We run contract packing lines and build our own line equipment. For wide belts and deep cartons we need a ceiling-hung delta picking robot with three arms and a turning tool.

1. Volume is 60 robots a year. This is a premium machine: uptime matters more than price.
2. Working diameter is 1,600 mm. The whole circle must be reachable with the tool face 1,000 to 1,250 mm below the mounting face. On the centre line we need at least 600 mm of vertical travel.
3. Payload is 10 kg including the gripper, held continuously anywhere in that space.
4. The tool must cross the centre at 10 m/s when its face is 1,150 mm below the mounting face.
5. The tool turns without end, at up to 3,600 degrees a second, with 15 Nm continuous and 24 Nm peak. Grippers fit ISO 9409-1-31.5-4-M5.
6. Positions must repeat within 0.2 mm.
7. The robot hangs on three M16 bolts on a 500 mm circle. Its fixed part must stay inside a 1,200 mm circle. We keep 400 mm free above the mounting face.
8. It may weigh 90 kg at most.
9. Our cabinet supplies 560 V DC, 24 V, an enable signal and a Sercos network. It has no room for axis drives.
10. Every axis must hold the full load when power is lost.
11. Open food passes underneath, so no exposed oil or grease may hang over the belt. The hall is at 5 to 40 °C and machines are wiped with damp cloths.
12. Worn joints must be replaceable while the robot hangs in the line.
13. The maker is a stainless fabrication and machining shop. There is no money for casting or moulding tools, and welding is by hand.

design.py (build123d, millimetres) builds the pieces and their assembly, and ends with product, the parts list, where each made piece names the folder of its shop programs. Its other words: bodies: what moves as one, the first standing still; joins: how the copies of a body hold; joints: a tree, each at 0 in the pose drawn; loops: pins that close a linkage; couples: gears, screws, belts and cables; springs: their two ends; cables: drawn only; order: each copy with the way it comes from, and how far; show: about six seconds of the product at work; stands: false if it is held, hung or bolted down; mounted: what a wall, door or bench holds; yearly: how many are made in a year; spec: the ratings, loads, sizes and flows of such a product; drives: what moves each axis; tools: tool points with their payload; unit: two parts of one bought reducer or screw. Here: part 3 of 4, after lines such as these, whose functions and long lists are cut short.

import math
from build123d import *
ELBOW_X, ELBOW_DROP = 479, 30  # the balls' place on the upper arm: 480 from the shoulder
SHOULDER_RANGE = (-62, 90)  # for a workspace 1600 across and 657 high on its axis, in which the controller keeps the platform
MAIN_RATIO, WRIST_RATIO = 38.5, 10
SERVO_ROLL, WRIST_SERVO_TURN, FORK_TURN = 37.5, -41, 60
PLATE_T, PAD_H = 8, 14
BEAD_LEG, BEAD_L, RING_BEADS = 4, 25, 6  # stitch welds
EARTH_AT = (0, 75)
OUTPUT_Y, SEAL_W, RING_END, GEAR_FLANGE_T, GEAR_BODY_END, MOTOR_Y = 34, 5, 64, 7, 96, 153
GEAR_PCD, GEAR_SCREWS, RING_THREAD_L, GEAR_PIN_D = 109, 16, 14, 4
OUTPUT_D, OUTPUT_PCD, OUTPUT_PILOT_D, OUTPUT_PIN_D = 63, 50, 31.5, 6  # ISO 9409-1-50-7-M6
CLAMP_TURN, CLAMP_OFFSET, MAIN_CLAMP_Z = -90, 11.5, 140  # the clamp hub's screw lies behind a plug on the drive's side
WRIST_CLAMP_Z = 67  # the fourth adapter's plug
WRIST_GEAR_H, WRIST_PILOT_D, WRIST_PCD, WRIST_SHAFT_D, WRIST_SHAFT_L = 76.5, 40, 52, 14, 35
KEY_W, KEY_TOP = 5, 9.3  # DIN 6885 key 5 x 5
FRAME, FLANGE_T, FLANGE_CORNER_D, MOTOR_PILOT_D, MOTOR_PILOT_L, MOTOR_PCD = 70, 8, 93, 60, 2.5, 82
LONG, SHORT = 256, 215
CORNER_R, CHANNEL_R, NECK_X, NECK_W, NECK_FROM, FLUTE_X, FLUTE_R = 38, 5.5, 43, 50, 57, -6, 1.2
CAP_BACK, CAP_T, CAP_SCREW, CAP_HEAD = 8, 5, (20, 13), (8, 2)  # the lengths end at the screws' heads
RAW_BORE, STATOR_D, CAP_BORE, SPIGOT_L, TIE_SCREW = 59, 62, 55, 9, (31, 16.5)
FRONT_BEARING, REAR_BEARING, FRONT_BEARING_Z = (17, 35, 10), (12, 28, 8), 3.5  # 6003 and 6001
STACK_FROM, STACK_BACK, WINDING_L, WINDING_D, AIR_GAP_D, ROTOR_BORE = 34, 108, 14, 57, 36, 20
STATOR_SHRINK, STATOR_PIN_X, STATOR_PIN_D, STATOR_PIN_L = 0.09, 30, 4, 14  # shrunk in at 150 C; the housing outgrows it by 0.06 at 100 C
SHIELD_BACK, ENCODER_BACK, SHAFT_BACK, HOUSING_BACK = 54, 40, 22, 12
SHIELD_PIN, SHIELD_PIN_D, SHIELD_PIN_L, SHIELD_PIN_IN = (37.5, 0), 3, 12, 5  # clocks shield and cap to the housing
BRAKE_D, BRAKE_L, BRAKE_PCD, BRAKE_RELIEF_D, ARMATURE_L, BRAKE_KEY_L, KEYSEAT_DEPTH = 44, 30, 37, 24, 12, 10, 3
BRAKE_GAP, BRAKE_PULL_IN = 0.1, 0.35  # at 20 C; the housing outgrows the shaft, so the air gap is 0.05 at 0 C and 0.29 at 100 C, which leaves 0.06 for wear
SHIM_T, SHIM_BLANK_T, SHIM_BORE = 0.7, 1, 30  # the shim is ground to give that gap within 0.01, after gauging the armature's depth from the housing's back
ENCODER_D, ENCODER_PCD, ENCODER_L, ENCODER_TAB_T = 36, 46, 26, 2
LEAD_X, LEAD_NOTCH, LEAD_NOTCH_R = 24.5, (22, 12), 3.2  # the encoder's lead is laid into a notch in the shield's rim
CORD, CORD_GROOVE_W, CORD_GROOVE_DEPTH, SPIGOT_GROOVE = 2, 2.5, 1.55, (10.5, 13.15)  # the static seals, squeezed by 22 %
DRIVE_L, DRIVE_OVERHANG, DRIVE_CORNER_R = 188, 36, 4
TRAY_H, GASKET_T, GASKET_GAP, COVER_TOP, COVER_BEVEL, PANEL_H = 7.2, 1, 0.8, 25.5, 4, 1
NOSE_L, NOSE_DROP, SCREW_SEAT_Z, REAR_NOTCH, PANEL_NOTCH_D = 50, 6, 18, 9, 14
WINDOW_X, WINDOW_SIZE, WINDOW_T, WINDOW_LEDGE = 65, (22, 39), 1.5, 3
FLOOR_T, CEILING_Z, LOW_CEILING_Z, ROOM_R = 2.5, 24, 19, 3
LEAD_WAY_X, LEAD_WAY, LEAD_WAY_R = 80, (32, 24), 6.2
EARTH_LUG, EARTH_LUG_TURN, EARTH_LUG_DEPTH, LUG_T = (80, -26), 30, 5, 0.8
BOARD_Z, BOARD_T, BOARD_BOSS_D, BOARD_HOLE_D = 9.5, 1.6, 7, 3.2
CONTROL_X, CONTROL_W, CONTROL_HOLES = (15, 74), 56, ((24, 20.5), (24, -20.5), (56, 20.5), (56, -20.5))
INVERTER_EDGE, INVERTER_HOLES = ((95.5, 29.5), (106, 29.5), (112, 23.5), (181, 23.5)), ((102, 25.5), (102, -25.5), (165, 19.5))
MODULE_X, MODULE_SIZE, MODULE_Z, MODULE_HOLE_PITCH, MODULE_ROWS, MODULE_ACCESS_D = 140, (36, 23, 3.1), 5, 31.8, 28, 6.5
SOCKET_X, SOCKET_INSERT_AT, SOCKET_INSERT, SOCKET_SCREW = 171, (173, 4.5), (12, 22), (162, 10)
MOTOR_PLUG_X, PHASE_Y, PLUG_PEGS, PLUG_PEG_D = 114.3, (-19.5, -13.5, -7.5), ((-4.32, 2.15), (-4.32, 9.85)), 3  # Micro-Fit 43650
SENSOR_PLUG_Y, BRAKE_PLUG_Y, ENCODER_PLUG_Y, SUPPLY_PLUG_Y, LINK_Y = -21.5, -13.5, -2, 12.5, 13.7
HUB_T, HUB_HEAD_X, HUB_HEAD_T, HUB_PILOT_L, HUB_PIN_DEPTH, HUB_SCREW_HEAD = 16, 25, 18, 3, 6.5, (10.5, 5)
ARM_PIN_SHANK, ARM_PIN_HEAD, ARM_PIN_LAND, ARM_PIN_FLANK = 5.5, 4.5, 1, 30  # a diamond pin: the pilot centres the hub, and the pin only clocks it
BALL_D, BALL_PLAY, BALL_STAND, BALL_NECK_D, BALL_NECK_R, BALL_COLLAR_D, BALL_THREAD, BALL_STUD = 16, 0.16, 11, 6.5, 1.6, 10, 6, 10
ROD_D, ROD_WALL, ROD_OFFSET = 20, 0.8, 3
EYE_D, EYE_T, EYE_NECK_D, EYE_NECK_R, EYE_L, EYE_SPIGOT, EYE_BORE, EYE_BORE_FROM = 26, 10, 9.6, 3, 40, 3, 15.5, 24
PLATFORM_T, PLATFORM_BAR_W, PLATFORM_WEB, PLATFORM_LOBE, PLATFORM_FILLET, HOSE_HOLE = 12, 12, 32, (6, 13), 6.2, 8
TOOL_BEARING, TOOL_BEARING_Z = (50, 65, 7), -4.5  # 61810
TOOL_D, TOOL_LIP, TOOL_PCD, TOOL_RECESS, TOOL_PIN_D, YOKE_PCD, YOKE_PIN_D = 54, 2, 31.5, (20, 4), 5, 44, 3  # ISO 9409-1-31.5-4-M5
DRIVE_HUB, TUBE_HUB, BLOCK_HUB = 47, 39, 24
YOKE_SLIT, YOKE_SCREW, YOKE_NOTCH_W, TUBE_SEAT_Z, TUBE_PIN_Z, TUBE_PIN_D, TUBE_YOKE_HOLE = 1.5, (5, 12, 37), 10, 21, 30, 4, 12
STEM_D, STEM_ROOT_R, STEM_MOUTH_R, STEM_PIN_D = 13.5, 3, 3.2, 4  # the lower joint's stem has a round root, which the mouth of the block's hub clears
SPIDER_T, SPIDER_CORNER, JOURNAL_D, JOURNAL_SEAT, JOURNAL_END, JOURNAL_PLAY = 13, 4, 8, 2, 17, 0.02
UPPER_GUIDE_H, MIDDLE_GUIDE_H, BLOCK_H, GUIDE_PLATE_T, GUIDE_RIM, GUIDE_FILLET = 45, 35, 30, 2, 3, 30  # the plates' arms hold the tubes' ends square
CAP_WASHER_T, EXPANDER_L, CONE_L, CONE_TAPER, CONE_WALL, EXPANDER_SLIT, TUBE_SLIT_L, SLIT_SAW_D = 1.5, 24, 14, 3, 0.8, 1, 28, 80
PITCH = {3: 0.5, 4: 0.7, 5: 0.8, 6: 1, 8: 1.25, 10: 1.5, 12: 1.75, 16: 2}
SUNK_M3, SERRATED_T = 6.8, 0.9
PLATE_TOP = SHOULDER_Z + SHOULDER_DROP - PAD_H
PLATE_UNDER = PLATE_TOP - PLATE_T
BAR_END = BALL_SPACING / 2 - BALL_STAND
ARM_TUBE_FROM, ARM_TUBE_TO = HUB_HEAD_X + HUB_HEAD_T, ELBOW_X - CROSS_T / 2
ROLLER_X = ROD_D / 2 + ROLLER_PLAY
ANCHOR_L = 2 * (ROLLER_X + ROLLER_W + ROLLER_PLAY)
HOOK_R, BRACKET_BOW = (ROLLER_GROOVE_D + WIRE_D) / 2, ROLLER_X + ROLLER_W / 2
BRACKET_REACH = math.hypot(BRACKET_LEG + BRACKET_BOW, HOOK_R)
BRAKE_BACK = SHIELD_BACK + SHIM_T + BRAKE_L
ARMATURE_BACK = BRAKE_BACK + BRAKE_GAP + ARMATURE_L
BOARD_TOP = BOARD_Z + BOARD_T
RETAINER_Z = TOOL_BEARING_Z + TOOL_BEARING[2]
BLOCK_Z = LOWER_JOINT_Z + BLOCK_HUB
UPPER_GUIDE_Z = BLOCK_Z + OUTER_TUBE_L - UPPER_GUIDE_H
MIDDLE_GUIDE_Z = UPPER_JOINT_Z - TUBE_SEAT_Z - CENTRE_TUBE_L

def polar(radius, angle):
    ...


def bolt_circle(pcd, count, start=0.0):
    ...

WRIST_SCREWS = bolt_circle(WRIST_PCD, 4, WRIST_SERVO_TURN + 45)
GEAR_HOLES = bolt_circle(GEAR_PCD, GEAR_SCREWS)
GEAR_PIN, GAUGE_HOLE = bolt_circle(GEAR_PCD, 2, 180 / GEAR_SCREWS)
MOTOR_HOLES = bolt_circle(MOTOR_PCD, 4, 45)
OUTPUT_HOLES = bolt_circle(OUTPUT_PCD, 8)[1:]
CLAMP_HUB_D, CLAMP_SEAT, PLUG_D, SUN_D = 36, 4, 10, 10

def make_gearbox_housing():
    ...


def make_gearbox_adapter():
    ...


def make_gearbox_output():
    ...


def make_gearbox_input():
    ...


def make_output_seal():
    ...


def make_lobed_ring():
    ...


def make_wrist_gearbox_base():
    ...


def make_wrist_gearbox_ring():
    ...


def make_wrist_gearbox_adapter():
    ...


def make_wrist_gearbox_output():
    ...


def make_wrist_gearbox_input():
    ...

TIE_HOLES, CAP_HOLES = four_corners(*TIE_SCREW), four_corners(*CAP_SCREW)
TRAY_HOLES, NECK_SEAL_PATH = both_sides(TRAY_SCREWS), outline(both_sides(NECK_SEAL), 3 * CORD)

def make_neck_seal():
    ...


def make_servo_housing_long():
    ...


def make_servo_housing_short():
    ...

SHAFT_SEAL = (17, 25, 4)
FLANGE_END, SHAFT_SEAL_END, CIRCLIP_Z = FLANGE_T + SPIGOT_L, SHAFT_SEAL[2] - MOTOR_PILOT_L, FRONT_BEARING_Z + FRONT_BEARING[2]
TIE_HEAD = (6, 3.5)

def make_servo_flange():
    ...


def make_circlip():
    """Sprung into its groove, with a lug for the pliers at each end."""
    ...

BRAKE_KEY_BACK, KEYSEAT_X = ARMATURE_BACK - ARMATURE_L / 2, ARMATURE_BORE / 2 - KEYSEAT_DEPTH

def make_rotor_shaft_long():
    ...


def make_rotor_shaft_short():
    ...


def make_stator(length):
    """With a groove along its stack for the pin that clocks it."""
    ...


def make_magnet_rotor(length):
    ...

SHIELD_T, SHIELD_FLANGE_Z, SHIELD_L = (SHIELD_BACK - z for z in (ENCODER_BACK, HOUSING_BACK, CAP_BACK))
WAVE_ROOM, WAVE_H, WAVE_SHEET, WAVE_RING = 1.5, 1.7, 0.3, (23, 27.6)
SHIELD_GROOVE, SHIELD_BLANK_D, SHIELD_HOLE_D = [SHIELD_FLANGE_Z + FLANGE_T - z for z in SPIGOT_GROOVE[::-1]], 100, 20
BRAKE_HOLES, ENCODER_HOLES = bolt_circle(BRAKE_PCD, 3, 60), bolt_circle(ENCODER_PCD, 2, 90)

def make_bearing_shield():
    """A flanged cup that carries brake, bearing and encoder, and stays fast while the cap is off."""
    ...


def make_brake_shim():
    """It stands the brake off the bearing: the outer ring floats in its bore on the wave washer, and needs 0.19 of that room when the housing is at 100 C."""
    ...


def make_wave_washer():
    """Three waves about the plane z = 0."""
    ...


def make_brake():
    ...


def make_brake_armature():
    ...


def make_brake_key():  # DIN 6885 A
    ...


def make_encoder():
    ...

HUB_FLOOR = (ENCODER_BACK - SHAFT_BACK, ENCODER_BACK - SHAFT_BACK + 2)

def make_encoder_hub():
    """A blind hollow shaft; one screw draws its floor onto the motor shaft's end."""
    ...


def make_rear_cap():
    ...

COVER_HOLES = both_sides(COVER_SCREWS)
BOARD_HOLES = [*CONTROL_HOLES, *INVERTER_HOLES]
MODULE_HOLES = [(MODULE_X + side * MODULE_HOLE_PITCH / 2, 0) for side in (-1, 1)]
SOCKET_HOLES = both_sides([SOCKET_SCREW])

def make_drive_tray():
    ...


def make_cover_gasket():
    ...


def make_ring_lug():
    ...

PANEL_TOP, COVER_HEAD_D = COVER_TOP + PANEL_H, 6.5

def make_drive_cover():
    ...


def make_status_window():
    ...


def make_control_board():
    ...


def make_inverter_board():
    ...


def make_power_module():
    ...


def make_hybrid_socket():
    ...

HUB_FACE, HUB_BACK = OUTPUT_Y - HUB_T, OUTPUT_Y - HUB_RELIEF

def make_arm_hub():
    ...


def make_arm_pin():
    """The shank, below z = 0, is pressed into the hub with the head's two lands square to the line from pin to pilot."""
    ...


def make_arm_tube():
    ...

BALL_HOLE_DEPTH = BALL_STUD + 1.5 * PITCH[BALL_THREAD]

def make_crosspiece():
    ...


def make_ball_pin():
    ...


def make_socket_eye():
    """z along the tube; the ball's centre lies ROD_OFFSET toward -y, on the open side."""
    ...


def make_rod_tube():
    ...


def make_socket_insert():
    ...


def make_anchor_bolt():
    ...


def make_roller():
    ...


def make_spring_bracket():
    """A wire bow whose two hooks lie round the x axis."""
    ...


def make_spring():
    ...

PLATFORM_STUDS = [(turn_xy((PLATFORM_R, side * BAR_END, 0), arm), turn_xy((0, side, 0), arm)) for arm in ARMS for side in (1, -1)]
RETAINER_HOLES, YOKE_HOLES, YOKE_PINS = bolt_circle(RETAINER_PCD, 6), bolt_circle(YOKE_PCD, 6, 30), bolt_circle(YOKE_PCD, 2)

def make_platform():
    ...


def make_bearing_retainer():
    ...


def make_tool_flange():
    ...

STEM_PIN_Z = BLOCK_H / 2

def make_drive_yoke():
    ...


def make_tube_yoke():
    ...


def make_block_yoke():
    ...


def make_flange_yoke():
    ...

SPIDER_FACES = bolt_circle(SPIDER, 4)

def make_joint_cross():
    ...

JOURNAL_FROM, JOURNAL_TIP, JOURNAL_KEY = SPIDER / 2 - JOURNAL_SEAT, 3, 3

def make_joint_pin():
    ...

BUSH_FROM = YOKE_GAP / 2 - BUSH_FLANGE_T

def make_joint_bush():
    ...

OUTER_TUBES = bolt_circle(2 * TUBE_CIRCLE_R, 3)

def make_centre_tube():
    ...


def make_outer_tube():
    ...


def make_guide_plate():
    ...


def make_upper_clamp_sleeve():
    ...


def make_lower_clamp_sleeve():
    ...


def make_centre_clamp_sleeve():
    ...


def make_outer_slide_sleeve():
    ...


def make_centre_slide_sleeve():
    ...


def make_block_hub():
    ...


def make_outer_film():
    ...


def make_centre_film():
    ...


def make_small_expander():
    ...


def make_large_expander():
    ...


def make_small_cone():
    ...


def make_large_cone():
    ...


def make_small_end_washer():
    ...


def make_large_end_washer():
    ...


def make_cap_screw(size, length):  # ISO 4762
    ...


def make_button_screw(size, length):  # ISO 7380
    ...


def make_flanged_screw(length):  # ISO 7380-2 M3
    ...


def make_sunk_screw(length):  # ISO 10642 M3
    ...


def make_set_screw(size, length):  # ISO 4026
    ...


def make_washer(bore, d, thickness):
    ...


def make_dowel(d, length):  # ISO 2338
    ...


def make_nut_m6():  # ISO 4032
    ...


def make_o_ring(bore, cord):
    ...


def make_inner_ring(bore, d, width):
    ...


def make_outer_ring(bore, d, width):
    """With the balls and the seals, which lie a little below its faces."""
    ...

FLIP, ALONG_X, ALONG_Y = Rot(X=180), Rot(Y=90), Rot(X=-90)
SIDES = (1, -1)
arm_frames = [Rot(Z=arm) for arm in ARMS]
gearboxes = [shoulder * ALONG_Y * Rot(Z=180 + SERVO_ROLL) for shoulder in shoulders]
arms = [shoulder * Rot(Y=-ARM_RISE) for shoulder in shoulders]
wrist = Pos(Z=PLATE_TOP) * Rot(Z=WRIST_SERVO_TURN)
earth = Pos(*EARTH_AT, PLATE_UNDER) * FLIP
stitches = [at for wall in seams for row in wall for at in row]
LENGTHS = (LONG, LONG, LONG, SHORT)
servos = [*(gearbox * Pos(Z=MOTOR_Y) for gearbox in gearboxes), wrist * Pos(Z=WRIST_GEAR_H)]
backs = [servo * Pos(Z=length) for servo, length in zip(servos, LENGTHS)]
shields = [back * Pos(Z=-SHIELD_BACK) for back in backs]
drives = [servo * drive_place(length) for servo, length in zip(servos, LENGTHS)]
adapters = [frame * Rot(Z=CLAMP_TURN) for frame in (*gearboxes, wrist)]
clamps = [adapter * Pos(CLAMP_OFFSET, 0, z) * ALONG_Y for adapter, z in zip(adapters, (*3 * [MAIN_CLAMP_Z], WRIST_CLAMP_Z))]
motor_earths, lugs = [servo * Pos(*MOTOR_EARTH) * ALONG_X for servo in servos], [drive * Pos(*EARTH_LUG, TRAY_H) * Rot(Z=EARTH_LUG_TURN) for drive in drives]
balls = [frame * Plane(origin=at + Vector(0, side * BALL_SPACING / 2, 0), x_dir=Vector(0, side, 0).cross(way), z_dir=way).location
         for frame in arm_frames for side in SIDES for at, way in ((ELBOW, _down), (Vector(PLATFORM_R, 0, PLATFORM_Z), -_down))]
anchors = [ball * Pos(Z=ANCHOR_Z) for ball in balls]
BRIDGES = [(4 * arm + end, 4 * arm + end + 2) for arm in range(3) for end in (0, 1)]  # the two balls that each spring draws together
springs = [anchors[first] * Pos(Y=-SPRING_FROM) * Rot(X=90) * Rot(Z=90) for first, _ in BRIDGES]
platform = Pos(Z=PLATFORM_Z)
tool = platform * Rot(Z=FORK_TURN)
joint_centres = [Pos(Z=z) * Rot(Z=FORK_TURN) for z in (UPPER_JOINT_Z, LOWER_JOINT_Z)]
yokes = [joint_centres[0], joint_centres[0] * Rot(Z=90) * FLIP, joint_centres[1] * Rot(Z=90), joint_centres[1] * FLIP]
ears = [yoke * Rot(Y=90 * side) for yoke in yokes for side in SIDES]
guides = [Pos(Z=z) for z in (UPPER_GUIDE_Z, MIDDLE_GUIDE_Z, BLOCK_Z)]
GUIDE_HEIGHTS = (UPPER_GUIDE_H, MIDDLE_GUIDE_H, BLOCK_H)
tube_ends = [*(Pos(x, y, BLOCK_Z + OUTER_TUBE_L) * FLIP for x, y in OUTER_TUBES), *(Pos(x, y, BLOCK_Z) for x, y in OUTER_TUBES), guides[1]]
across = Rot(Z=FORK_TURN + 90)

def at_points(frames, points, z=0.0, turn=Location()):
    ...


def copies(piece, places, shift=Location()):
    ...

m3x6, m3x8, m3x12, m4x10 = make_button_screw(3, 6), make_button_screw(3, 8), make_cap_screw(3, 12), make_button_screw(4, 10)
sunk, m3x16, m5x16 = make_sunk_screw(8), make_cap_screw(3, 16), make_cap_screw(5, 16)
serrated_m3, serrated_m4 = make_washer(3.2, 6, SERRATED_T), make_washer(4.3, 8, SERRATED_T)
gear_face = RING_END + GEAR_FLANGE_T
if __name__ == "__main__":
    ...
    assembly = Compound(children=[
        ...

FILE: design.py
        earth * Pos(Z=30 - PLATE_T) * make_set_screw(6, 30),  # Earth stud-1
        earth * make_washer(6.4, 12, 0.5),  # Earth spring ring-1
        *copies(make_nut_m6(), [earth * Pos(Z=z) for z in (0.5, 8.9)]),  # Earth nut
        *copies(make_washer(6.4, 12, 1.6), [earth * Pos(Z=z) for z in (5.7, 7.3)]),  # Earth washer

        *copies(make_gearbox_housing(), gearboxes),  # Gearbox housing
        *copies(make_gearbox_adapter(), adapters[:3]),  # Gearbox adapter
        *copies(make_gearbox_output(), arms, ALONG_Y),  # Gearbox output
        *copies(make_gearbox_input(), adapters[:3]),  # Gearbox input
        *copies(make_lobed_ring(), gearboxes),  # Lobed seal ring
        *copies(make_output_seal(), gearboxes),  # Output seal
        *copies(make_dowel(GEAR_PIN_D, 12), at_points(gearboxes, [GEAR_PIN], RING_END - 6)),  # Gearbox pin
        *copies(make_washer(5.3, 9, 1), at_points(gearboxes, GEAR_HOLES, gear_face)),  # Lock washer
        *copies(make_cap_screw(5, 40), at_points(gearboxes, GEAR_HOLES, gear_face + 1)),  # Gearbox screw

        wrist * make_wrist_gearbox_base(),  # Wrist gearbox base-1
        wrist * make_wrist_gearbox_ring(),  # Wrist gearbox ring-1
        adapters[3] * make_wrist_gearbox_adapter(),  # Wrist gearbox adapter-1
        Pos(Z=PLATE_TOP) * Rot(Z=FORK_TURN) * make_wrist_gearbox_output(),  # Wrist gearbox output-1
        adapters[3] * make_wrist_gearbox_input(),  # Wrist gearbox input-1
        wrist * Pos(Z=0.45) * make_o_ring(41, 1.5),  # Wrist O-ring-1
        *copies(make_washer(5.3, 9, 1), at_points([Pos(Z=PLATE_UNDER)], WRIST_SCREWS, 0, FLIP)),  # Sealing washer
        *copies(m5x16, at_points([Pos(Z=PLATE_UNDER)], WRIST_SCREWS, -1, FLIP)),  # Wrist gearbox screw
        *copies(m5x16, clamps, Pos(Z=CLAMP_SEAT)),  # Hub clamp screw
        *copies(make_set_screw(PLUG_D, 8), clamps, Pos(Z=FRAME / 2)),  # Adapter plug
        *copies(make_cap_screw(5, 20), at_points(servos, MOTOR_HOLES, FLANGE_T)),  # Motor screw

        *copies(make_servo_housing_long(), servos[:3]),  # Servo housing long
        servos[3] * make_servo_housing_short(),  # Servo housing short-1
        *copies(make_rotor_shaft_long(), servos[:3]),  # Rotor shaft long
        servos[3] * make_rotor_shaft_short(),  # Rotor shaft short-1
        *copies(make_stator(LONG), servos[:3]),  # Stator long
        servos[3] * make_stator(SHORT),  # Stator short-1
        *copies(make_dowel(STATOR_PIN_D, STATOR_PIN_L), drives, Pos(STATOR_PIN_X, 0, -STATOR_PIN_L)),  # Stator pin
        *copies(make_magnet_rotor(LONG), servos[:3]),  # Magnet rotor long
        servos[3] * make_magnet_rotor(SHORT),  # Magnet rotor short-1
        *copies(make_servo_flange(), servos),  # Servo flange
        *copies(m3x12, at_points(servos, TIE_HOLES, TIE_HEAD[1], FLIP)),  # Flange screw
        *copies(make_washer(*SHAFT_SEAL), servos, Pos(Z=-MOTOR_PILOT_L)),  # Shaft seal
        *copies(make_outer_ring(*FRONT_BEARING), servos, Pos(Z=FRONT_BEARING_Z)),  # Front bearing outer
        *copies(make_inner_ring(*FRONT_BEARING), servos, Pos(Z=FRONT_BEARING_Z)),  # Front bearing inner
        *copies(make_circlip(), servos, Pos(Z=CIRCLIP_Z)),  # Bearing circlip
        *copies(make_o_ring(59, CORD), servos, Pos(Z=sum(SPIGOT_GROOVE) / 2)),  # Flange O-ring
        *copies(serrated_m4, motor_earths),  # Motor earth washer
        *copies(make_cap_screw(4, 8), motor_earths, Pos(Z=SERRATED_T)),  # Motor earth screw
        *copies(make_bearing_shield(), shields),  # Bearing shield
        *copies(make_o_ring(59, CORD), shields, Pos(Z=sum(SHIELD_GROOVE) / 2)),  # Shield O-ring
        *copies(make_dowel(SHIELD_PIN_D, SHIELD_PIN_L), shields, Pos(*SHIELD_PIN, SHIELD_FLANGE_Z - SHIELD_PIN_IN)),  # Shield pin
        *copies(make_sunk_screw(12), at_points(shields, TIE_HOLES, SHIELD_L)),  # Shield screw
        *copies(make_outer_ring(*REAR_BEARING), shields),  # Rear bearing outer
        *copies(make_inner_ring(*REAR_BEARING), shields),  # Rear bearing inner
        *copies(make_wave_washer(), shields, Pos(Z=REAR_BEARING[2] + WAVE_ROOM / 2)),  # Preload washer
        *copies(make_brake_shim(), shields, Pos(Z=-SHIM_T)),  # Brake shim
        *copies(make_brake(), shields, Pos(Z=-SHIM_T)),  # Brake magnet
        *copies(make_brake_armature(), backs, Pos(Z=-ARMATURE_BACK)),  # Brake armature
        *copies(make_brake_key(), backs, Pos(KEYSEAT_X, 0, -BRAKE_KEY_BACK)),  # Brake key
        *copies(m3x16, at_points(shields, BRAKE_HOLES, SHIELD_T - TIE_HEAD[1])),  # Brake screw
        *copies(make_encoder(), backs, Pos(Z=-ENCODER_BACK)),  # Encoder
        *copies(make_encoder_hub(), backs, Pos(Z=-ENCODER_BACK)),  # Encoder hub
        *copies(m3x8, backs, Pos(Z=HUB_FLOOR[1] - ENCODER_BACK)),  # Encoder hub screw
        *copies(serrated_m3, at_points(backs, ENCODER_HOLES, ENCODER_TAB_T - ENCODER_BACK)),  # Encoder lock washer
        *copies(m3x8, at_points(backs, ENCODER_HOLES, ENCODER_TAB_T + SERRATED_T - ENCODER_BACK)),  # Encoder screw
        *copies(make_rear_cap(), backs, Pos(Z=-CAP_BACK)),  # Rear cap
        *copies(make_o_ring(CAP_BORE, CORD), backs, Pos(Z=CORD_GROOVE_DEPTH - CORD / 2 - CAP_BACK)),  # Cap O-ring
        *copies(make_washer(4.1, 7, 1), at_points(backs, CAP_HOLES, CAP_T - CAP_BACK - CAP_HEAD[1])),  # Cap washer
        *copies(make_cap_screw(4, 45), at_points(backs, CAP_HOLES, CAP_T - CAP_BACK - CAP_HEAD[1] + 1)),  # Cap screw

        *copies(make_neck_seal(), drives),  # Neck seal
        *copies(make_drive_tray(), drives),  # Drive tray
        *copies(make_ring_lug(), lugs),  # Drive earth lug
        *copies(serrated_m3, lugs, Pos(Z=LUG_T)),  # Drive earth washer
        *copies(m3x6, lugs, Pos(Z=LUG_T + SERRATED_T)),  # Drive earth screw
        *copies(serrated_m4, at_points(drives, TRAY_HOLES, FLOOR_T)),  # Tray lock washer
        *copies(m4x10, at_points(drives, TRAY_HOLES, FLOOR_T + SERRATED_T)),  # Tray screw
        *copies(make_hybrid_socket(), drives),  # Hybrid socket
        *copies(m3x8, at_points(drives, SOCKET_HOLES, FLOOR_T)),  # Socket screw
        *copies(make_power_module(), drives),  # Power module
        *copies(make_washer(3.2, 6, 0.5), at_points(drives, MODULE_HOLES, MODULE_Z + MODULE_SIZE[2])),  # Module washer
        *copies(m3x8, at_points(drives, MODULE_HOLES, MODULE_Z + MODULE_SIZE[2] + 0.5)),  # Module screw
        *copies(make_inverter_board(), drives, Pos(Z=BOARD_Z)),  # Inverter board
        *copies(make_control_board(), drives, Pos(Z=BOARD_Z)),  # Control board
        *copies(m3x6, at_points(drives, BOARD_HOLES, BOARD_TOP)),  # Board screw
        *copies(make_cover_gasket(), drives, Pos(Z=TRAY_H)),  # Cover gasket
        *copies(make_drive_cover(), drives),  # Drive cover
        *copies(make_status_window(), drives, Pos(WINDOW_X, 0, PANEL_TOP - WINDOW_T)),  # Status window
        *copies(m3x16, at_points(drives, COVER_HOLES, SCREW_SEAT_Z)),  # Cover screw

        *copies(make_arm_hub(), arms),  # Arm hub
        *copies(make_arm_tube(), arms, Pos(X=ARM_TUBE_FROM) * ALONG_X),  # Arm tube
        *copies(make_crosspiece(), arms, Pos(X=ELBOW_X)),  # Crosspiece
        *copies(make_arm_pin(), arms, Pos(OUTPUT_PCD / 2, OUTPUT_Y) * ALONG_Y),  # Arm pin
        *copies(make_cap_screw(6, 20), at_points([arm * ALONG_Y for arm in arms], OUTPUT_HOLES, HUB_FACE + HUB_SCREW_HEAD[1], FLIP)),  # Arm screw

        *copies(make_ball_pin(), balls, ALONG_Y),  # Ball pin
        *copies(make_socket_eye(), balls, Pos(Y=ROD_OFFSET)),  # Socket eye
        *copies(make_socket_insert(), balls, ALONG_Y),  # Socket insert
        *copies(make_rod_tube(), balls[::2], Pos(0, ROD_OFFSET, EYE_L)),  # Rod tube
        *copies(make_anchor_bolt(), anchors, ALONG_X),  # Anchor bolt
        *copies(make_roller(), [anchor * Rot(Y=90 * side) for anchor in anchors for side in SIDES], Pos(Z=ROLLER_X)),  # Roller
        *copies(make_flanged_screw(6), [anchor * Rot(Y=90 * side) for anchor in anchors for side in SIDES], Pos(Z=ANCHOR_L / 2)),  # Roller screw
        *copies(make_spring_bracket(), anchors, Rot(X=math.degrees(math.asin(HOOK_R / BRACKET_REACH)))),  # Spring bracket
        *copies(make_spring(), springs),  # Spring

        platform * make_platform(),  # Platform-1
        platform * Pos(Z=TOOL_BEARING_Z) * make_outer_ring(*TOOL_BEARING),  # Tool bearing outer-1
        platform * Pos(Z=TOOL_BEARING_Z) * make_inner_ring(*TOOL_BEARING),  # Tool bearing inner-1
        platform * Pos(Z=RETAINER_Z) * make_bearing_retainer(),  # Bearing retainer-1
        *copies(sunk, at_points([platform], RETAINER_HOLES, PLATFORM_T / 2)),  # Retainer screw
        tool * make_tool_flange(),  # Tool flange-1
        *copies(make_dowel(YOKE_PIN_D, 8), at_points([tool], YOKE_PINS, PLATFORM_T / 2 - 8.5)),  # Yoke pin
        *copies(sunk, at_points([tool], YOKE_HOLES, PLATFORM_T / 2)),  # Yoke screw

        yokes[0] * make_drive_yoke(),  # Drive yoke-1
        yokes[0] * Pos(*YOKE_SCREW) * ALONG_X * m5x16,  # Yoke clamp screw-1
        yokes[1] * make_tube_yoke(),  # Tube yoke-1
        yokes[1] * Pos(-16, 0, TUBE_PIN_Z) * ALONG_X * make_dowel(TUBE_PIN_D, 32),  # Tube pin-1
        yokes[2] * make_block_yoke(),  # Block yoke-1
        yokes[2] * Pos(-8, 0, BLOCK_HUB + STEM_PIN_Z) * ALONG_X * make_dowel(STEM_PIN_D, 16),  # Stem pin-1
        yokes[3] * make_flange_yoke(),  # Flange yoke-1
        *copies(make_joint_cross(), joint_centres),  # Joint cross
        *copies(make_joint_bush(), ears),  # Joint bush
        *copies(make_joint_pin(), ears),  # Joint pin

        guides[1] * across * make_centre_tube(),  # Centre tube-1
        *copies(make_outer_tube(), tube_ends[3:6]),  # Outer tube
        *copies(make_guide_plate(), [guide * Pos(Z=z) for guide, height in zip(guides, GUIDE_HEIGHTS) for z in (0, height - GUIDE_PLATE_T)]),  # Guide plate
        *copies(make_upper_clamp_sleeve(), at_points(guides[:1], OUTER_TUBES)),  # Upper clamp sleeve
        guides[0] * make_centre_slide_sleeve(),  # Centre slide sleeve-1
        guides[0] * make_centre_film(),  # Centre film-1
        *copies(make_outer_slide_sleeve(), at_points(guides[1:2], OUTER_TUBES)),  # Outer slide sleeve
        *copies(make_outer_film(), at_points(guides[1:2], OUTER_TUBES)),  # Outer film
        guides[1] * make_centre_clamp_sleeve(),  # Centre clamp sleeve-1
        *copies(make_lower_clamp_sleeve(), at_points(guides[2:], OUTER_TUBES)),  # Lower clamp sleeve
        guides[2] * across * make_block_hub(),  # Block hub-1
        *copies(make_small_expander(), tube_ends[:6]),  # Small expander
        *copies(make_small_cone(), tube_ends[:6]),  # Small cone
        *copies(make_small_end_washer(), tube_ends[:6]),  # Small end washer
        tube_ends[6] * make_large_expander(),  # Large expander-1
        tube_ends[6] * make_large_cone(),  # Large cone-1
        tube_ends[6] * make_large_end_washer(),  # Large end washer-1
        *copies(make_button_screw(6, 25), tube_ends, Pos(Z=-CAP_WASHER_T) * FLIP),  # Cone screw
    ])


# ======== The product
def one(name, k=0):
    return f"{name}-{k + 1}"


def each(name, k, count):
    """The k-th set of count copies."""
    return [one(name, k * count + i) for i in range(count)]


def of_servo(name, k):
    return one(f"{name} long", k) if LENGTHS[k] == LONG else one(f"{name} short")


def point(place, x=0.0, y=0.0, z=0.0):
    return [round(v, 4) for v in (place * Pos(x, y, z)).position]


def way(place, x=0.0, y=0.0, z=0.0):
    return [round(v, 6) for v in (place * Pos(x, y, z)).position - place.position]


def put(names, place=Location(), toward=(0, 0, 1), travel=30):
    return {"put": [names] if isinstance(names, str) else names, "from": way(place, *toward), "travel": travel}


def start(*names):
    return {"put": list(names)}


def group(name, *steps):
    return {"group": name, "steps": list(steps)}


def made(material, finish, *names, **more):
    return {name: {"folder": name.lower().replace(" ", "_"), "material": material, "finish": finish, **more} for name in names}


def bought(what, material, finish, grams, **more):
    return {"bought": what, "material": material, "finish": finish, "grams": grams, **more}


def thread(d, first, last, male=False):
    return {"male": male, "d": d, "pitch": PITCH[d], "from": list(first), "to": list(last)}


def tapped(d, points, z0, z1):
    return [thread(d, (x, y, z0), (x, y, z1)) for x, y in points]


def adapter_threads(face, clamp_z):
    return [*tapped(5, MOTOR_HOLES, face, face - 14), thread(PLUG_D, (CLAMP_OFFSET, FRAME / 2, clamp_z), (CLAMP_OFFSET, FRAME / 2 - 12, clamp_z))]


def hub_thread(clamp_z):
    return [thread(5, (CLAMP_OFFSET, -0.75, clamp_z), (CLAMP_OFFSET, -13, clamp_z))]


STAINLESS, HARD_STAINLESS, ALUMINIUM, TITANIUM, ACETAL = "stainless steel 304", "stainless steel 420", "aluminium 6061-T6", "titanium grade 2", "acetal (POM)"
BLASTED, BRIGHT, BLACK, BLUE, GREY = "#8f9091 blasted stainless steel", "polished stainless steel", "#1e1e1e paint", "#1f5c9e plastic", "#7d7f80 paint"
MATT_TITANIUM = "#8f8882 blasted titanium"
MAIN_GEARBOX = f"planetary gearbox, flange output, size 010, two stages, {MAIN_RATIO}:1, 230 Nm"
WRIST_GEARBOX = f"planetary gearbox, size 60, {WRIST_RATIO}:1, 24 Nm"
BRAKE, ENCODER = f"permanent-magnet holding brake 24 V 7 W 3 Nm, largest air gap {BRAKE_PULL_IN}", "multiturn sine-cosine encoder 36 mm, Hiperface"
MOTOR_LONG, MOTOR_SHORT = (f"frameless servo motor {size}, 6000 rpm, with a PT1000 in its winding" for size in ("62 x 114, 2.2 Nm, 8.7 Nm peak", "62 x 73, 1.7 Nm, 7.6 Nm peak"))

PIECES = {
    **made(STAINLESS, BLASTED, "Base plate", threads=tapped(6, [EARTH_AT], 0, PLATE_T)),
    **made(STAINLESS, BLASTED, "Mounting pad", "Side wall", "Gusset", "Cover post", "Wall boss", "Gearbox ring"),
    **made(STAINLESS, BRIGHT, "Arm hub", "Arm tube", "Socket eye", "Rod tube", "Anchor bolt", "Guide plate", "Upper clamp sleeve", "Lower clamp sleeve",
           "Centre clamp sleeve", "Outer slide sleeve", "Centre slide sleeve", "Block hub", "Small cone", "Large cone", "Small end washer", "Large end washer",
           "Centre tube", "Outer tube", "Brake shim"),
    **made(STAINLESS, BRIGHT, "Spring"),
    **made("stainless spring steel 301", BRIGHT, "Spring bracket"),
    **made(STAINLESS, BRIGHT, "Crosspiece", threads=[thread(BALL_THREAD, (0, s * BAR_END, -ELBOW_DROP), (0, s * (BAR_END - BALL_HOLE_DEPTH), -ELBOW_DROP)) for s in SIDES]),
    **made(HARD_STAINLESS, BRIGHT, "Ball pin", threads=[thread(BALL_THREAD, (0, 0, -BALL_STAND - 2), (0, 0, -BALL_STAND - BALL_STUD), True)]),
    **made(HARD_STAINLESS, BRIGHT, "Joint pin", threads=[thread(5, (0, 0, JOURNAL_FROM - 1.6), (0, 0, JOURNAL_TIP), True)]),
    **made(TITANIUM, MATT_TITANIUM, "Bearing retainer", "Tool flange", "Drive yoke", "Tube yoke", "Block yoke", "Flange yoke"),
    **made(TITANIUM, MATT_TITANIUM, "Platform", threads=[thread(BALL_THREAD, at, Vector(at) - Vector(out) * BALL_HOLE_DEPTH) for at, out in PLATFORM_STUDS]),
    **made(TITANIUM, MATT_TITANIUM, "Joint cross", threads=[thread(5, Vector(x, y).normalized() * JOURNAL_FROM, Vector(x, y).normalized() * 2.5) for x, y in SPIDER_FACES]),
    **made(ACETAL, BLUE, "Socket insert", "Roller"),
    **made(ACETAL, BLUE, "Outer film", "Centre film", flexible=True),
    **made(ALUMINIUM, "aluminium", "Small expander", "Large expander"),
    **made("aluminium 6063-T6", BLACK, "Servo housing long", "Servo housing short"),
    **made(ALUMINIUM, BLACK, "Servo flange", "Bearing shield", "Rear cap", "Drive tray"),
    **made(ALUMINIUM, GREY, "Drive cover"),
    **made("alloy steel 42CrMo4", "steel", "Rotor shaft long", "Rotor shaft short"),
    **made("rubber NBR", "black rubber", "Cover gasket"),
    **made("PC", "clear", "Status window"),  # bedded in neutral silicone
    **made("FR4", "green", "Inverter board", "Control board"),

    **{name: bought(f"filler wire ER308L, laid as a TIG fillet {BEAD_LEG} x {BEAD_L}", STAINLESS, BLASTED, 1.6) for name in ("Stitch weld", "Ring weld")},
    "Gearbox housing": bought(MAIN_GEARBOX, "steel", "#6b5f58 paint", 1500),
    "Gearbox adapter": bought(MAIN_GEARBOX, "aluminium", "#9a9b9c paint", 750, threads=adapter_threads(MOTOR_Y, MAIN_CLAMP_Z)),
    "Gearbox output": bought(MAIN_GEARBOX, "steel", "steel", 1400, threads=tapped(6, OUTPUT_HOLES, OUTPUT_Y, OUTPUT_Y + 10)),
    "Gearbox input": bought(MAIN_GEARBOX, "steel", "steel", 200, threads=hub_thread(MAIN_CLAMP_Z)),
    "Output seal": bought("radial shaft seal 63 x 95 x 5", "rubber FKM", "#35334f rubber", 35),
    "Lobed seal ring": bought("four-lobed seal ring 82.22 x 2.62, stretched onto 85.7", "rubber NBR", "black rubber", 2),
    "Wrist gearbox base": bought(WRIST_GEARBOX, "steel", "steel", 300, threads=tapped(5, bolt_circle(WRIST_PCD, 4, 45), 0, 10)),
    "Wrist gearbox ring": bought(WRIST_GEARBOX, "steel", "blackened steel", 330),
    "Wrist gearbox adapter": bought(WRIST_GEARBOX, "aluminium", "aluminium", 170, threads=adapter_threads(WRIST_GEAR_H, WRIST_CLAMP_Z)),
    "Wrist gearbox output": bought(WRIST_GEARBOX, "steel", "steel", 280),
    "Wrist gearbox input": bought(WRIST_GEARBOX, "steel", "steel", 120, threads=hub_thread(WRIST_CLAMP_Z)),
    "Stator long": bought(MOTOR_LONG, "steel", "copper", 1550), "Magnet rotor long": bought(MOTOR_LONG, "steel", "steel", 520),
    "Stator short": bought(MOTOR_SHORT, "steel", "copper", 1020), "Magnet rotor short": bought(MOTOR_SHORT, "steel", "steel", 330),
    "Brake magnet": bought(BRAKE, "steel", "zinc steel", 210, threads=tapped(3, BRAKE_HOLES, 0, -7)), "Brake armature": bought(BRAKE, "steel", "steel", 40),
    "Brake key": bought(f"parallel key DIN 6885 A {KEY_W} x {KEY_W} x {BRAKE_KEY_L}", "steel", "steel", 1.8),
    "Encoder": bought(ENCODER, "aluminium", "aluminium", 55), "Encoder hub": bought(ENCODER, "steel", "steel", 15),
    "Hybrid socket": bought("hybrid panel socket with flange seal and locking lever, 700 V DC 20 A on solder pins, with leads for earth and for 24 V, enable and two Ethernet ports", "PA6-GF30", "black plastic", 45, threads=tapped(3, SOCKET_HOLES, 0, -7)),
    "Power module": bought("three-phase IGBT power module IM818-MCC 1200 V 16 A", "epoxy", "black plastic", 7),
    "Joint bush": bought("flanged plain bush ISO 3547, 8 x 10 x 5.5, PTFE on a bronze back, 140 MPa, PV 1.8", "phosphor bronze", "bronze", 2),
    "Arm screw": bought("cap screw ISO 4762 M6 x 20 in titanium grade 5, tightened to 12 kN", "titanium grade 5", "titanium", 3.7, threads=[thread(6, (0, 0, 0), (0, 0, -20), True)]),
    "Arm pin": bought(f"diamond locating pin, head {OUTPUT_PIN_D} f6 x {ARM_PIN_HEAD}, shank {OUTPUT_PIN_D} m6 x {ARM_PIN_SHANK}, hardened and ground", HARD_STAINLESS, "stainless steel", 1.8),
    "Shaft seal": bought("radial shaft seal 17 x 25 x 4", "rubber NBR", "black rubber", 3),
    "Preload washer": bought("wave spring washer 23 x 27.6 x 0.3, three waves, 3 mm free, 60 N", "spring steel", "steel", 0.5, flexible=True),
    "Bearing circlip": bought("internal circlip DIN 472, 35 x 1.5", "spring steel", "blackened steel", 3, flexible=True),
    "Neck seal": bought(f"ring of {CORD} mm NBR cord, {NECK_SEAL_PATH.outer_wire().length:.0f} long", "rubber NBR", "black rubber", 1.3),
    "Cap washer": bought("bonded sealing washer 4.1 x 7 x 1", STAINLESS, "stainless steel", 0.2),
    **{name: bought(f"serrated lock washer 4.3 x 8 x {SERRATED_T}", STAINLESS, "stainless steel", 0.2) for name in ("Motor earth washer", "Tray lock washer")},
    **{name: bought(f"serrated lock washer 3.2 x 6 x {SERRATED_T}", STAINLESS, "stainless steel", 0.1) for name in ("Drive earth washer", "Encoder lock washer")},
    "Drive earth lug": bought("crimp ring lug M3 for 1.5 mm2", "copper", "tin", 0.5),
    "Roller screw": bought("flanged button screw ISO 7380-2 M3 x 6", STAINLESS, "stainless steel", 0.6, threads=[thread(3, (0, 0, 0), (0, 0, -6), True)]),
    "Module washer": bought("small washer ISO 7092, 3.2 x 6 x 0.5", STAINLESS, "stainless steel", 0.1),
    "Lock washer": bought("serrated lock washer 5.3 x 9 x 1", STAINLESS, "stainless steel", 0.3),
    "Sealing washer": bought("bonded sealing washer 5.3 x 9 x 1", STAINLESS, "stainless steel", 0.3),
    **{f"Tool bearing {ring}": bought("sealed stainless ball bearing 61810, 50 x 65 x 7", "stainless steel 420", "steel", grams) for ring, grams in (("outer", 33), ("inner", 19))},
    **{name: {"bought": what} for what, names in {
        "BEARING 6003": ("Front bearing outer", "Front bearing inner"), "BEARING 6001": ("Rear bearing outer", "Rear bearing inner"), "ORING 41x1.5": ("Wrist O-ring",),
        "ORING 59x2": ("Flange O-ring", "Shield O-ring"), f"ORING {CAP_BORE}x2": ("Cap O-ring",)}.items() for name in names},
    **{name: {"bought": what, "finish": "stainless steel"} for what, names in {
        "ISO4026 M6x30": ("Earth stud",), "DIN137 M6": ("Earth spring ring",), "ISO4032 M6": ("Earth nut",), "ISO7089 M6": ("Earth washer",), "ISO4026 M10x8": ("Adapter plug",),
        "ISO4762 M5x40": ("Gearbox screw",), "ISO4762 M5x20": ("Motor screw",), "ISO4762 M5x16": ("Wrist gearbox screw", "Hub clamp screw", "Yoke clamp screw"),
        "ISO4762 M3x12": ("Flange screw",), "ISO4762 M3x16": ("Brake screw", "Cover screw"), "ISO4762 M4x45": ("Cap screw",), "ISO7380 M4x10": ("Tray screw",),
        "ISO7380 M3x8": ("Encoder screw", "Encoder hub screw", "Socket screw", "Module screw"), "ISO7380 M3x6": ("Board screw", "Drive earth screw"),
        "ISO10642 M3x8": ("Retainer screw", "Yoke screw"), "ISO10642 M3x12": ("Shield screw",), "ISO2338 4x14": ("Stator pin",), "ISO2338 3x12": ("Shield pin",),
        "ISO2338 4x12": ("Gearbox pin",), "ISO2338 3x8": ("Yoke pin",), "ISO2338 4x32": ("Tube pin",), "ISO2338 4x16": ("Stem pin",)}.items() for name in names},
    "Motor earth screw": {"bought": "ISO4762 M4x8", "finish": "blackened steel"},
    "Cone screw": {"bought": "ISO7380 M6x25", "finish": "blackened steel"},
}

GEARBOX_INPUTS = [*each("Gearbox input", 0, 3), one("Wrist gearbox input")]
GEARBOX_OUTPUTS = [*each("Gearbox output", 0, 3), one("Wrist gearbox output")]
AXES = ["shoulder 1", "shoulder 2", "shoulder 3", "wrist"]
RODS = [f"rod {arm}{side}" for arm in (1, 2, 3) for side in "ab"]

BRIDGE_NAMES = [f"{end} bridge {arm}" for arm in (1, 2, 3) for end in ("elbow", "platform")]
ELBOW_BALLS, PLATFORM_BALLS = [[one("Ball pin", k) for k in range(end, 12, 2)] for end in (0, 1)]
GUIDE_SLEEVES = [[*each("Upper clamp sleeve", 0, 3), one("Centre slide sleeve")], [*each("Outer slide sleeve", 0, 3), one("Centre clamp sleeve")],
                 [*each("Lower clamp sleeve", 0, 3), one("Block hub")]]
YOKES = [one(name) for name in ("Drive yoke", "Tube yoke", "Block yoke", "Flange yoke")]


def cone_clamp(k):
    size, i = ("Small", k) if k < 6 else ("Large", 0)
    return [one(f"{size} cone", i), one(f"{size} expander", i), one(f"{size} end washer", i), one("Cone screw", k)]


BODIES = {
    "base": [],
    **{f"upper arm {k + 1}": [*(one(name, k) for name in ("Gearbox output", "Arm hub", "Arm tube", "Crosspiece", "Arm pin")), *each("Arm screw", k, 7), *ELBOW_BALLS[2 * k:2 * k + 2]] for k in range(3)},
    **{f"{axis} rotor": [of_servo("Rotor shaft", k), of_servo("Magnet rotor", k), GEARBOX_INPUTS[k],
                         *(one(name, k) for name in ("Front bearing inner", "Rear bearing inner", "Brake armature", "Brake key", "Encoder hub", "Encoder hub screw", "Hub clamp screw"))] for k, axis in enumerate(AXES)},
    **{rod: [one("Rod tube", k), *each("Socket eye", k, 2), *each("Socket insert", k, 2), *each("Anchor bolt", k, 2), *each("Roller screw", k, 4)] for k, rod in enumerate(RODS)},
    **{name: [one("Spring", k), *(copy for ball in BRIDGES[k] for copy in (one("Spring bracket", ball), *each("Roller", ball, 2)))] for k, name in enumerate(BRIDGE_NAMES)},
    "platform": [one("Platform"), one("Tool bearing outer"), one("Bearing retainer"), *each("Retainer screw", 0, 6), *PLATFORM_BALLS],
    "drive yoke": [YOKES[0], GEARBOX_OUTPUTS[3], one("Yoke clamp screw"), *each("Joint bush", 0, 2)],
    "upper cross": [one("Joint cross"), *each("Joint pin", 0, 4)],
    "upper telescope": [YOKES[1], *each("Joint bush", 1, 2), one("Tube pin"), one("Centre tube"), *each("Guide plate", 1, 2), *GUIDE_SLEEVES[1], *each("Outer film", 0, 3), *cone_clamp(6)],
    "lower telescope": [YOKES[2], *each("Joint bush", 2, 2), one("Stem pin"), *each("Outer tube", 0, 3), *each("Guide plate", 0, 2), *each("Guide plate", 2, 2), *GUIDE_SLEEVES[0], *GUIDE_SLEEVES[2],
                        one("Centre film"), *(copy for k in range(6) for copy in cone_clamp(k))],
    "lower cross": [one("Joint cross", 1), *each("Joint pin", 1, 4)],
    "tool flange": [YOKES[3], *each("Joint bush", 3, 2), one("Tool flange"), one("Tool bearing inner"), *each("Yoke pin", 0, 2), *each("Yoke screw", 0, 6)],
}

# The magnet rotors and the telescope's two pinned yokes are bonded with retaining compound.
# Ball pins, joint pins and every screw without a lock washer are fitted with thread locker.
# All welds are TIG. Each ring is finished in its wall; the walls are then stitch-welded to the plate in a fixture whose three mandrels hold the rings' bores.
JOINS = [
    *([one(name, k), one("Base plate"), "weld"] for k in range(3) for name in ("Mounting pad", "Side wall", "Gusset", "Cover post")),
    *([one(name, k), one("Side wall", k), "weld"] for k in range(3) for name in ("Gusset", "Wall boss", "Gearbox ring")),
    *([one("Side wall", k), one("Side wall", (k + 1) % 3), "weld"] for k in range(3)),
    *([bead, one("Side wall", k), "weld"] for k in range(3) for bead in (*each("Stitch weld", k, len(stitches) // 3), *each("Ring weld", k, RING_BEADS))),
    *([one(name, k), one("Gearbox ring", k), "press"] for k in range(3) for name in ("Gearbox pin", "Output seal")),
    *([one("Arm pin", k), one("Arm hub", k), "press"] for k in range(3)),
    *([one(name, k), one("Arm tube", k), "weld"] for k in range(3) for name in ("Arm hub", "Crosspiece")),
    *(join for k in range(4) for join in (
        *([copy, of_servo("Servo housing", k), "press"] for copy in (of_servo("Stator", k), one("Stator pin", k))), [one("Shield pin", k), one("Bearing shield", k), "press"],
        [of_servo("Magnet rotor", k), of_servo("Rotor shaft", k), "glue"],
        *([one(name, k), of_servo("Rotor shaft", k), "press"] for name in ("Front bearing inner", "Rear bearing inner", "Brake armature")),
        [GEARBOX_INPUTS[k], of_servo("Rotor shaft", k), "clamp"], [one("Shaft seal", k), one("Servo flange", k), "press"],
        [one("Power module", k), one("Inverter board", k), "solder"], [one("Hybrid socket", k), one("Inverter board", k), "solder"], [one("Status window", k), one("Drive cover", k), "glue"])),
    *(join for k in range(12) for join in ([one("Socket eye", k), one("Rod tube", k // 2), "weld"], [one("Socket insert", k), one("Socket eye", k), "press"],
                                           [one("Anchor bolt", k), one("Socket eye", k), "press"], *([one("Spring bracket", k), roller, "snap"] for roller in each("Roller", k, 2)))),
    *([pin, one("Tool flange"), "press"] for pin in each("Yoke pin", 0, 2)),
    *([one("Joint bush", k), YOKES[k // 2], "press"] for k in range(8)),
    [YOKES[0], GEARBOX_OUTPUTS[3], "clamp"], [YOKES[1], one("Centre tube"), "glue"], [one("Tube pin"), YOKES[1], "press"], [YOKES[2], one("Block hub"), "glue"],
    [one("Stem pin"), one("Block hub"), "press"],
    *([cone_clamp(k)[1], one("Outer tube", k % 3) if k < 6 else one("Centre tube"), "clamp"] for k in range(7)),
    *([sleeve, plate, "weld"] for k, sleeves in enumerate(GUIDE_SLEEVES) for sleeve in sleeves for plate in each("Guide plate", k, 2)),
]

# The ranges are listed one by one; the controller also bounds the workspace, which one arm alone leaves at 78 degrees
JOINTS = [
    *({"name": AXES[k], "type": "hinge", "on": "base", "moves": f"upper arm {k + 1}", "at": point(gearboxes[k], z=OUTPUT_Y + 20), "axis": way(gearboxes[k], z=1), "range": SHOULDER_RANGE} for k in range(3)),
    {"name": "wrist", "type": "hinge", "on": "base", "moves": "drive yoke", "at": point(wrist, z=8), "axis": [0, 0, 1]},
    *({"name": f"{axis} motor", "type": "hinge", "on": "base", "moves": f"{axis} rotor", "at": point(servos[k], z=8), "axis": way(servos[k], z=1)} for k, axis in enumerate(AXES)),
    *({"name": f"elbow {rod[4:]}", "type": "ball", "on": f"upper arm {k // 2 + 1}", "moves": rod, "at": point(balls[2 * k]), "axis": way(balls[2 * k], z=1)} for k, rod in enumerate(RODS)),
    {"name": "platform ball", "type": "ball", "on": RODS[0], "moves": "platform", "at": point(balls[1]), "axis": way(balls[1], z=1)},
    # A spring, its two brackets and their rollers swing as one body between the rods' bolts
    *({"name": name, "type": "hinge", "on": RODS[first // 2], "moves": name, "at": point(anchors[first]), "axis": way(anchors[first], x=1)} for name, (first, _) in zip(BRIDGE_NAMES, BRIDGES)),
    {"name": "upper joint 1", "type": "hinge", "on": "drive yoke", "moves": "upper cross", "at": point(yokes[0]), "axis": way(yokes[0], x=1)},
    {"name": "upper joint 2", "type": "hinge", "on": "upper cross", "moves": "upper telescope", "at": point(yokes[1]), "axis": way(yokes[1], x=1)},
    {"name": "telescope", "type": "slide", "on": "upper telescope", "moves": "lower telescope", "at": point(guides[0], z=UPPER_GUIDE_H / 2), "axis": [0, 0, -1],
     "range": [round(BLOCK_Z + BLOCK_H - MIDDLE_GUIDE_Z + CAP_WASHER_T + 3.3, 2), round(UPPER_GUIDE_Z - MIDDLE_GUIDE_Z - MIDDLE_GUIDE_H, 2)]},
    {"name": "lower joint 1", "type": "hinge", "on": "lower telescope", "moves": "lower cross", "at": point(yokes[2]), "axis": way(yokes[2], x=1)},
    {"name": "tool", "type": "hinge", "on": "platform", "moves": "tool flange", "at": point(platform), "axis": [0, 0, 1]},
]
LOOPS = [
    *({"between": [RODS[k], "platform"], "type": "ball", "at": point(balls[2 * k + 1]), "axis": way(balls[2 * k + 1], z=1)} for k in range(1, 6)),
    *({"between": [name, RODS[second // 2]], "at": point(anchors[second], x=side * BRACKET_BOW), "axis": way(anchors[second], x=1)}
      for name, (_, second) in zip(BRIDGE_NAMES, BRIDGES) for side in SIDES),
    *({"between": ["lower cross", "tool flange"], "at": point(ear, z=(BUSH_FROM + JOURNAL_END) / 2), "axis": way(ear, z=1)} for ear in ears[6:]),
]


# Supply: each drive's hybrid socket takes, from the machine's distribution box, the DC bus (560 V, 3 A continuous, 12 A peak), earth, 24 V control power (0.3 A),
# inverter enable (24 V, 0.35 A) and the Sercos ring, in and out. The machine's supply module fuses the rails, and a shunt trips the power module at 15 A.
# Inverter enable alone feeds the brake and the gate supply: when the stop circuit drops it, or its core breaks, the torque goes and the brake closes, whatever
# the processor does, which keeps running and sees it. A fault of the power module or of its supply also closes the brake.
#   DC bus: the socket's two pins > inverter, 5 uF across them, 7 mm and reinforced parts between it and all other circuits
#   earth: socket > lead of 1.5 mm2 > its own screw in the tray; each motor flange and the base have an earth screw for the machine's bonding
#   24 V, enable and Sercos: socket > double-insulated twelve-core lead > control board J5
#   motor: power module (1200 V, 16 A) > inverter J2 > three leads of 1 mm2
#   brake (24 V, 0.3 A): enable > switch on the control board > control board J3 > two-core lead
#   encoder (8 V, 60 mA): control board J2 > eight-core lead
#   winding temperature (PT1000, reinforced insulation): control board J4 > two-core lead
#   gate signals, enable and ready, and the readings of two currents, bus voltage and module temperature: inverter J3 > flat cable > control board J1
def lead(drive, d, finish, *stations):
    return {"d": d, "finish": finish, "through": [["base", point(drive, *at), way(drive, *heading)] for at, heading in stations]}


def drive_leads(drive):
    rear = DRIVE_L - DRIVE_OVERHANG
    winding, plug_z, under_z = rear - STACK_BACK + WINDING_L, BOARD_TOP + 2.3, BOARD_Z - 2.2
    back, front, up = (1, 0, 0), (-1, 0, 0), (0, 0, 1)
    encoder_z, insert_x, lug_way = LEAD_X - NECK_X, SOCKET_INSERT_AT[0] - SOCKET_INSERT[0] / 2 + 0.2, polar(1, EARTH_LUG_TURN)
    return [
        *(lead(drive, 1.8, colour, ((winding, y / 2, -20), back), ((LEAD_WAY_X - 1, y / 2 + 1, -3), (0.5, 0, 0.86)), ((LEAD_WAY_X + 9, 0.7 * y, 10.5), (0.7, -0.3, 0.6)),
               ((MOTOR_PLUG_X - 9, y, plug_z), back))
          for y, colour in zip(PHASE_Y, ("brown plastic", "black plastic", "grey plastic"))),
        lead(drive, 2, "red plastic", ((rear - BRAKE_BACK + 2, 3, BRAKE_D / 2 - NECK_X), (0.6, 0, 0.8)), ((LEAD_WAY_X + 2, BRAKE_PLUG_Y / 3, -2), (0.3, -0.3, 0.9)),
             ((CONTROL_X[1] - 1, BRAKE_PLUG_Y, plug_z), front)),
        lead(drive, 1.6, "white plastic", ((winding, 0, -17), back), ((LEAD_WAY_X + 3, -8, -2), (0.3, -0.3, 0.9)), ((LEAD_WAY_X + 3, -17, plug_z - 2), (-0.4, -0.7, 0.6)),
             ((CONTROL_X[1] - 1, SENSOR_PLUG_Y, plug_z), front)),
        lead(drive, 2.5, "#6a4c93 plastic", ((rear - ENCODER_BACK + ENCODER_L - 6, 0, encoder_z), front), ((rear - SHIELD_BACK - 2, 0, encoder_z), front),
             ((LEAD_WAY_X + 6, ENCODER_PLUG_Y, -2), up), ((CONTROL_X[1] - 1, ENCODER_PLUG_Y, plug_z), front)),
        lead(drive, 2.2, "green plastic", ((insert_x, -3, 7), (-0.7, -0.7, 0)), ((SOCKET_SCREW[0] - 2, -15, 6.5), (-0.6, -0.8, 0)), ((MODULE_X + 8, -20.5, 4.5), front),
             ((MODULE_X - 24, -20.5, 4.5), front), ((INVERTER_HOLES[0][0] - 4, -18.5, 6.3), (-0.97, 0, 0.25)),
             ((EARTH_LUG[0] + 9 * lug_way[0], EARTH_LUG[1] + 9 * lug_way[1], TRAY_H + 1.7), (-lug_way[0], -lug_way[1], 0))),
        lead(drive, 4, "#2f7f4f plastic", ((insert_x, 8.5, 6.5), (-0.75, 0.66, 0)), ((MODULE_X + 19, 15.7, 6.5), (-0.75, 0.66, 0)), ((MODULE_X + 4, 19.5, 4.6), front),
             ((INVERTER_EDGE[1][0] - 2, 18, 4.6), front), ((LEAD_WAY_X + 8, 13.5, under_z), (-0.97, -0.25, 0)), ((CONTROL_X[1] - 1, SUPPLY_PLUG_Y, under_z), front)),
        lead(drive, 0.3, "white plastic", ((CONTROL_X[1] - 1, LINK_Y, BOARD_TOP + 1), back), ((LEAD_WAY_X + 6, LINK_Y, BOARD_TOP + 4), back),
             ((INVERTER_EDGE[0][0] + 1, LINK_Y, BOARD_TOP + 1), back)),
    ]


FRONT, BACK, TOP, BELOW, OUTWARD, INWARD = (0, 0, -1), (0, 0, 1), (0, 0, 1), (0, 0, -1), (0, 1, 0), (0, -1, 0)


def servo_steps(k):
    servo, drive, length = servos[k], drives[k], LENGTHS[k]
    return group(
        f"servo {k + 1}", start(of_servo("Servo housing", k)),
        put(one("Stator pin", k), drive), put(of_servo("Stator", k), servo, FRONT, length),  # it drops into the heated housing, with 0.09 of play
        group(f"rotor {k + 1}", start(of_servo("Rotor shaft", k)), put(of_servo("Magnet rotor", k), servo, BACK, length), put(one("Brake key", k), drive),
              put(one("Brake armature", k), servo, BACK, 100),
              group(f"flange {k + 1}", start(one("Servo flange", k)), put([one("Front bearing outer", k), one("Front bearing inner", k)], servo, BACK),
                    put(one("Bearing circlip", k), servo, BACK), put(one("Flange O-ring", k), servo, BACK)),
              put(f"@flange {k + 1}", servo, FRONT, 60)),
        put(f"@rotor {k + 1}", servo, FRONT, length), put(each("Flange screw", k, 4), servo, FRONT), put(one("Shaft seal", k), servo, FRONT, 40),
        group(f"shield {k + 1}", start(one("Bearing shield", k)), put(one("Shield pin", k), servo, BACK), put(one("Shield O-ring", k), servo, FRONT, 50), put(one("Preload washer", k), servo, FRONT),
              put([one("Rear bearing outer", k), one("Rear bearing inner", k)], servo, FRONT), put(one("Brake shim", k), servo, FRONT), put(one("Brake magnet", k), servo, FRONT),
              put(each("Brake screw", k, 3), servo, BACK, 60)),
        put(f"@shield {k + 1}", servo, BACK, 100), put(each("Shield screw", k, 4), servo, BACK),
        put(one("Motor earth washer", k), motor_earths[k]), put(one("Motor earth screw", k), motor_earths[k]),
        put([one("Encoder", k), one("Encoder hub", k)], servo, BACK, 50), put(each("Encoder lock washer", k, 2), servo, BACK, 50),
        put([one("Encoder hub screw", k), *each("Encoder screw", k, 2)], servo, BACK, 50),
        group(f"cap {k + 1}", start(one("Rear cap", k)), put(one("Cap O-ring", k), servo, FRONT)),
        put(f"@cap {k + 1}", servo, BACK), put(each("Cap washer", k, 4), servo, BACK), put(each("Cap screw", k, 4), servo, BACK, 60),
        group(f"tray {k + 1}", start(one("Drive tray", k)), put(one("Hybrid socket", k), drive, BELOW), put(each("Socket screw", k, 2), drive)),
        put(one("Neck seal", k), drive), put(f"@tray {k + 1}", drive, TOP, 60),
        *(put(copy, drive) for pair in zip(each("Tray lock washer", k, 4), each("Tray screw", k, 4)) for copy in pair),
        *(put(one(f"Drive earth {part}", k), drive) for part in ("lug", "washer", "screw")),
        group(f"inverter {k + 1}", start(one("Inverter board", k)), put(one("Power module", k), drive, BELOW)),
        put(f"@inverter {k + 1}", drive), put(each("Module washer", k, 2), drive), put(each("Module screw", k, 2), drive),
        put(one("Control board", k), drive), put(each("Board screw", k, 7), drive),
        put(one("Cover gasket", k), drive), put(one("Drive cover", k), drive), put(one("Status window", k), drive), put(each("Cover screw", k, 6), drive))


def fit_servo(k):
    """The clamp screw comes with the gearbox, and is tightened through the adapter before that is plugged."""
    return [servo_steps(k), put(f"@servo {k + 1}", servos[k], BACK, 60), put(each("Motor screw", k, 4), servos[k], BACK), put(one("Adapter plug", k), clamps[k])]


def wall_steps(k):
    return [group(f"wall {k + 1}", start(one("Side wall", k)), put(one("Gearbox ring", k), gearboxes[k]), put(each("Ring weld", k, RING_BEADS), gearboxes[k])),
            put(f"@wall {k + 1}", toward=BELOW, travel=60)]


def seam_steps():
    return [put(one("Stitch weld", k), at, (0.7, 0.7, 0), 6) for k, at in enumerate(stitches)]


def shoulder_steps(k):
    """Servo and gearbox are joined on the bench, where a torque driver reaches the clamp screw, and go in and come out as one."""
    gearbox, arm = gearboxes[k], arms[k]
    past_gusset = [way(gearbox, z=160), way(arm_frames[k], x=-40)]
    return [
        put(one("Gearbox pin", k), gearbox),
        group(f"gearbox {k + 1}", start(*(one(name, k) for name in ("Gearbox housing", "Gearbox adapter", "Gearbox output", "Gearbox input"))),
              put(one("Hub clamp screw", k), clamps[k], TOP, 50), *fit_servo(k), put(one("Lobed seal ring", k), gearbox, FRONT)),
        put(f"@gearbox {k + 1}", gearbox, BACK, 50),
        *({"put": [copy], "path": past_gusset} if i < 2 else put(copy, gearbox, BACK, 50) for name in ("Lock washer", "Gearbox screw") for i, copy in enumerate(each(name, k, GEAR_SCREWS))),
        put(one("Output seal", k), gearbox, FRONT),
        group(f"upper arm {k + 1}", start(one("Arm tube", k)), put(one("Arm hub", k), arm, (-1, 0, 0)), put(one("Crosspiece", k), arm, (1, 0, 0)), put(one("Arm pin", k), gearbox, BACK),
              *(put(one("Ball pin", ball), balls[ball], OUTWARD) for ball in (4 * k, 4 * k + 2))),
        put(f"@upper arm {k + 1}", gearbox, FRONT), put(each("Arm screw", k, 7), gearbox, FRONT)]


def guide_steps(k):
    lower, upper = each("Guide plate", k, 2)
    return [start(lower), put(GUIDE_SLEEVES[k]), put(upper)]


def clamp_steps(k):
    cone, expander, washer, screw = cone_clamp(k)
    return [group(f"cone clamp {k + 1}", start(expander), put(cone, tube_ends[k]), put(washer, tube_ends[k], BELOW), put(screw, tube_ends[k], BELOW)), put(f"@cone clamp {k + 1}", tube_ends[k], BELOW, 40)]


def yoke_steps(k):
    return group(f"yoke {k + 1}", start(YOKES[k]), *({"put": [one("Joint bush", ear)], "path": [way(ears[ear], z=-7), way(yokes[k], z=-30)]} for ear in (2 * k, 2 * k + 1)))


def pin_steps(k):
    return [put(one("Joint pin", ear), ears[ear]) for ear in (2 * k, 2 * k + 1)]


def rod_steps(k):
    ends = (2 * k, 2 * k + 1)
    return group(RODS[k], start(one("Rod tube", k)), *(put(one("Socket eye", ball), balls[ball], BELOW) for ball in ends),
                 *(step for ball in ends for step in (
                     put(one("Socket insert", ball), balls[ball], INWARD),
                     group(f"bracket {ball + 1}", start(one("Spring bracket", ball)), put(each("Roller", ball, 2), anchors[ball], (0, -0.8, -0.6), 16)),
                     put(f"@bracket {ball + 1}", anchors[ball], INWARD), put(one("Anchor bolt", ball), anchors[ball], (1, 0, 0), 40),
                     *(put(one("Roller screw", 2 * ball + i), anchors[ball], (side, 0, 0)) for i, side in enumerate(SIDES)))))
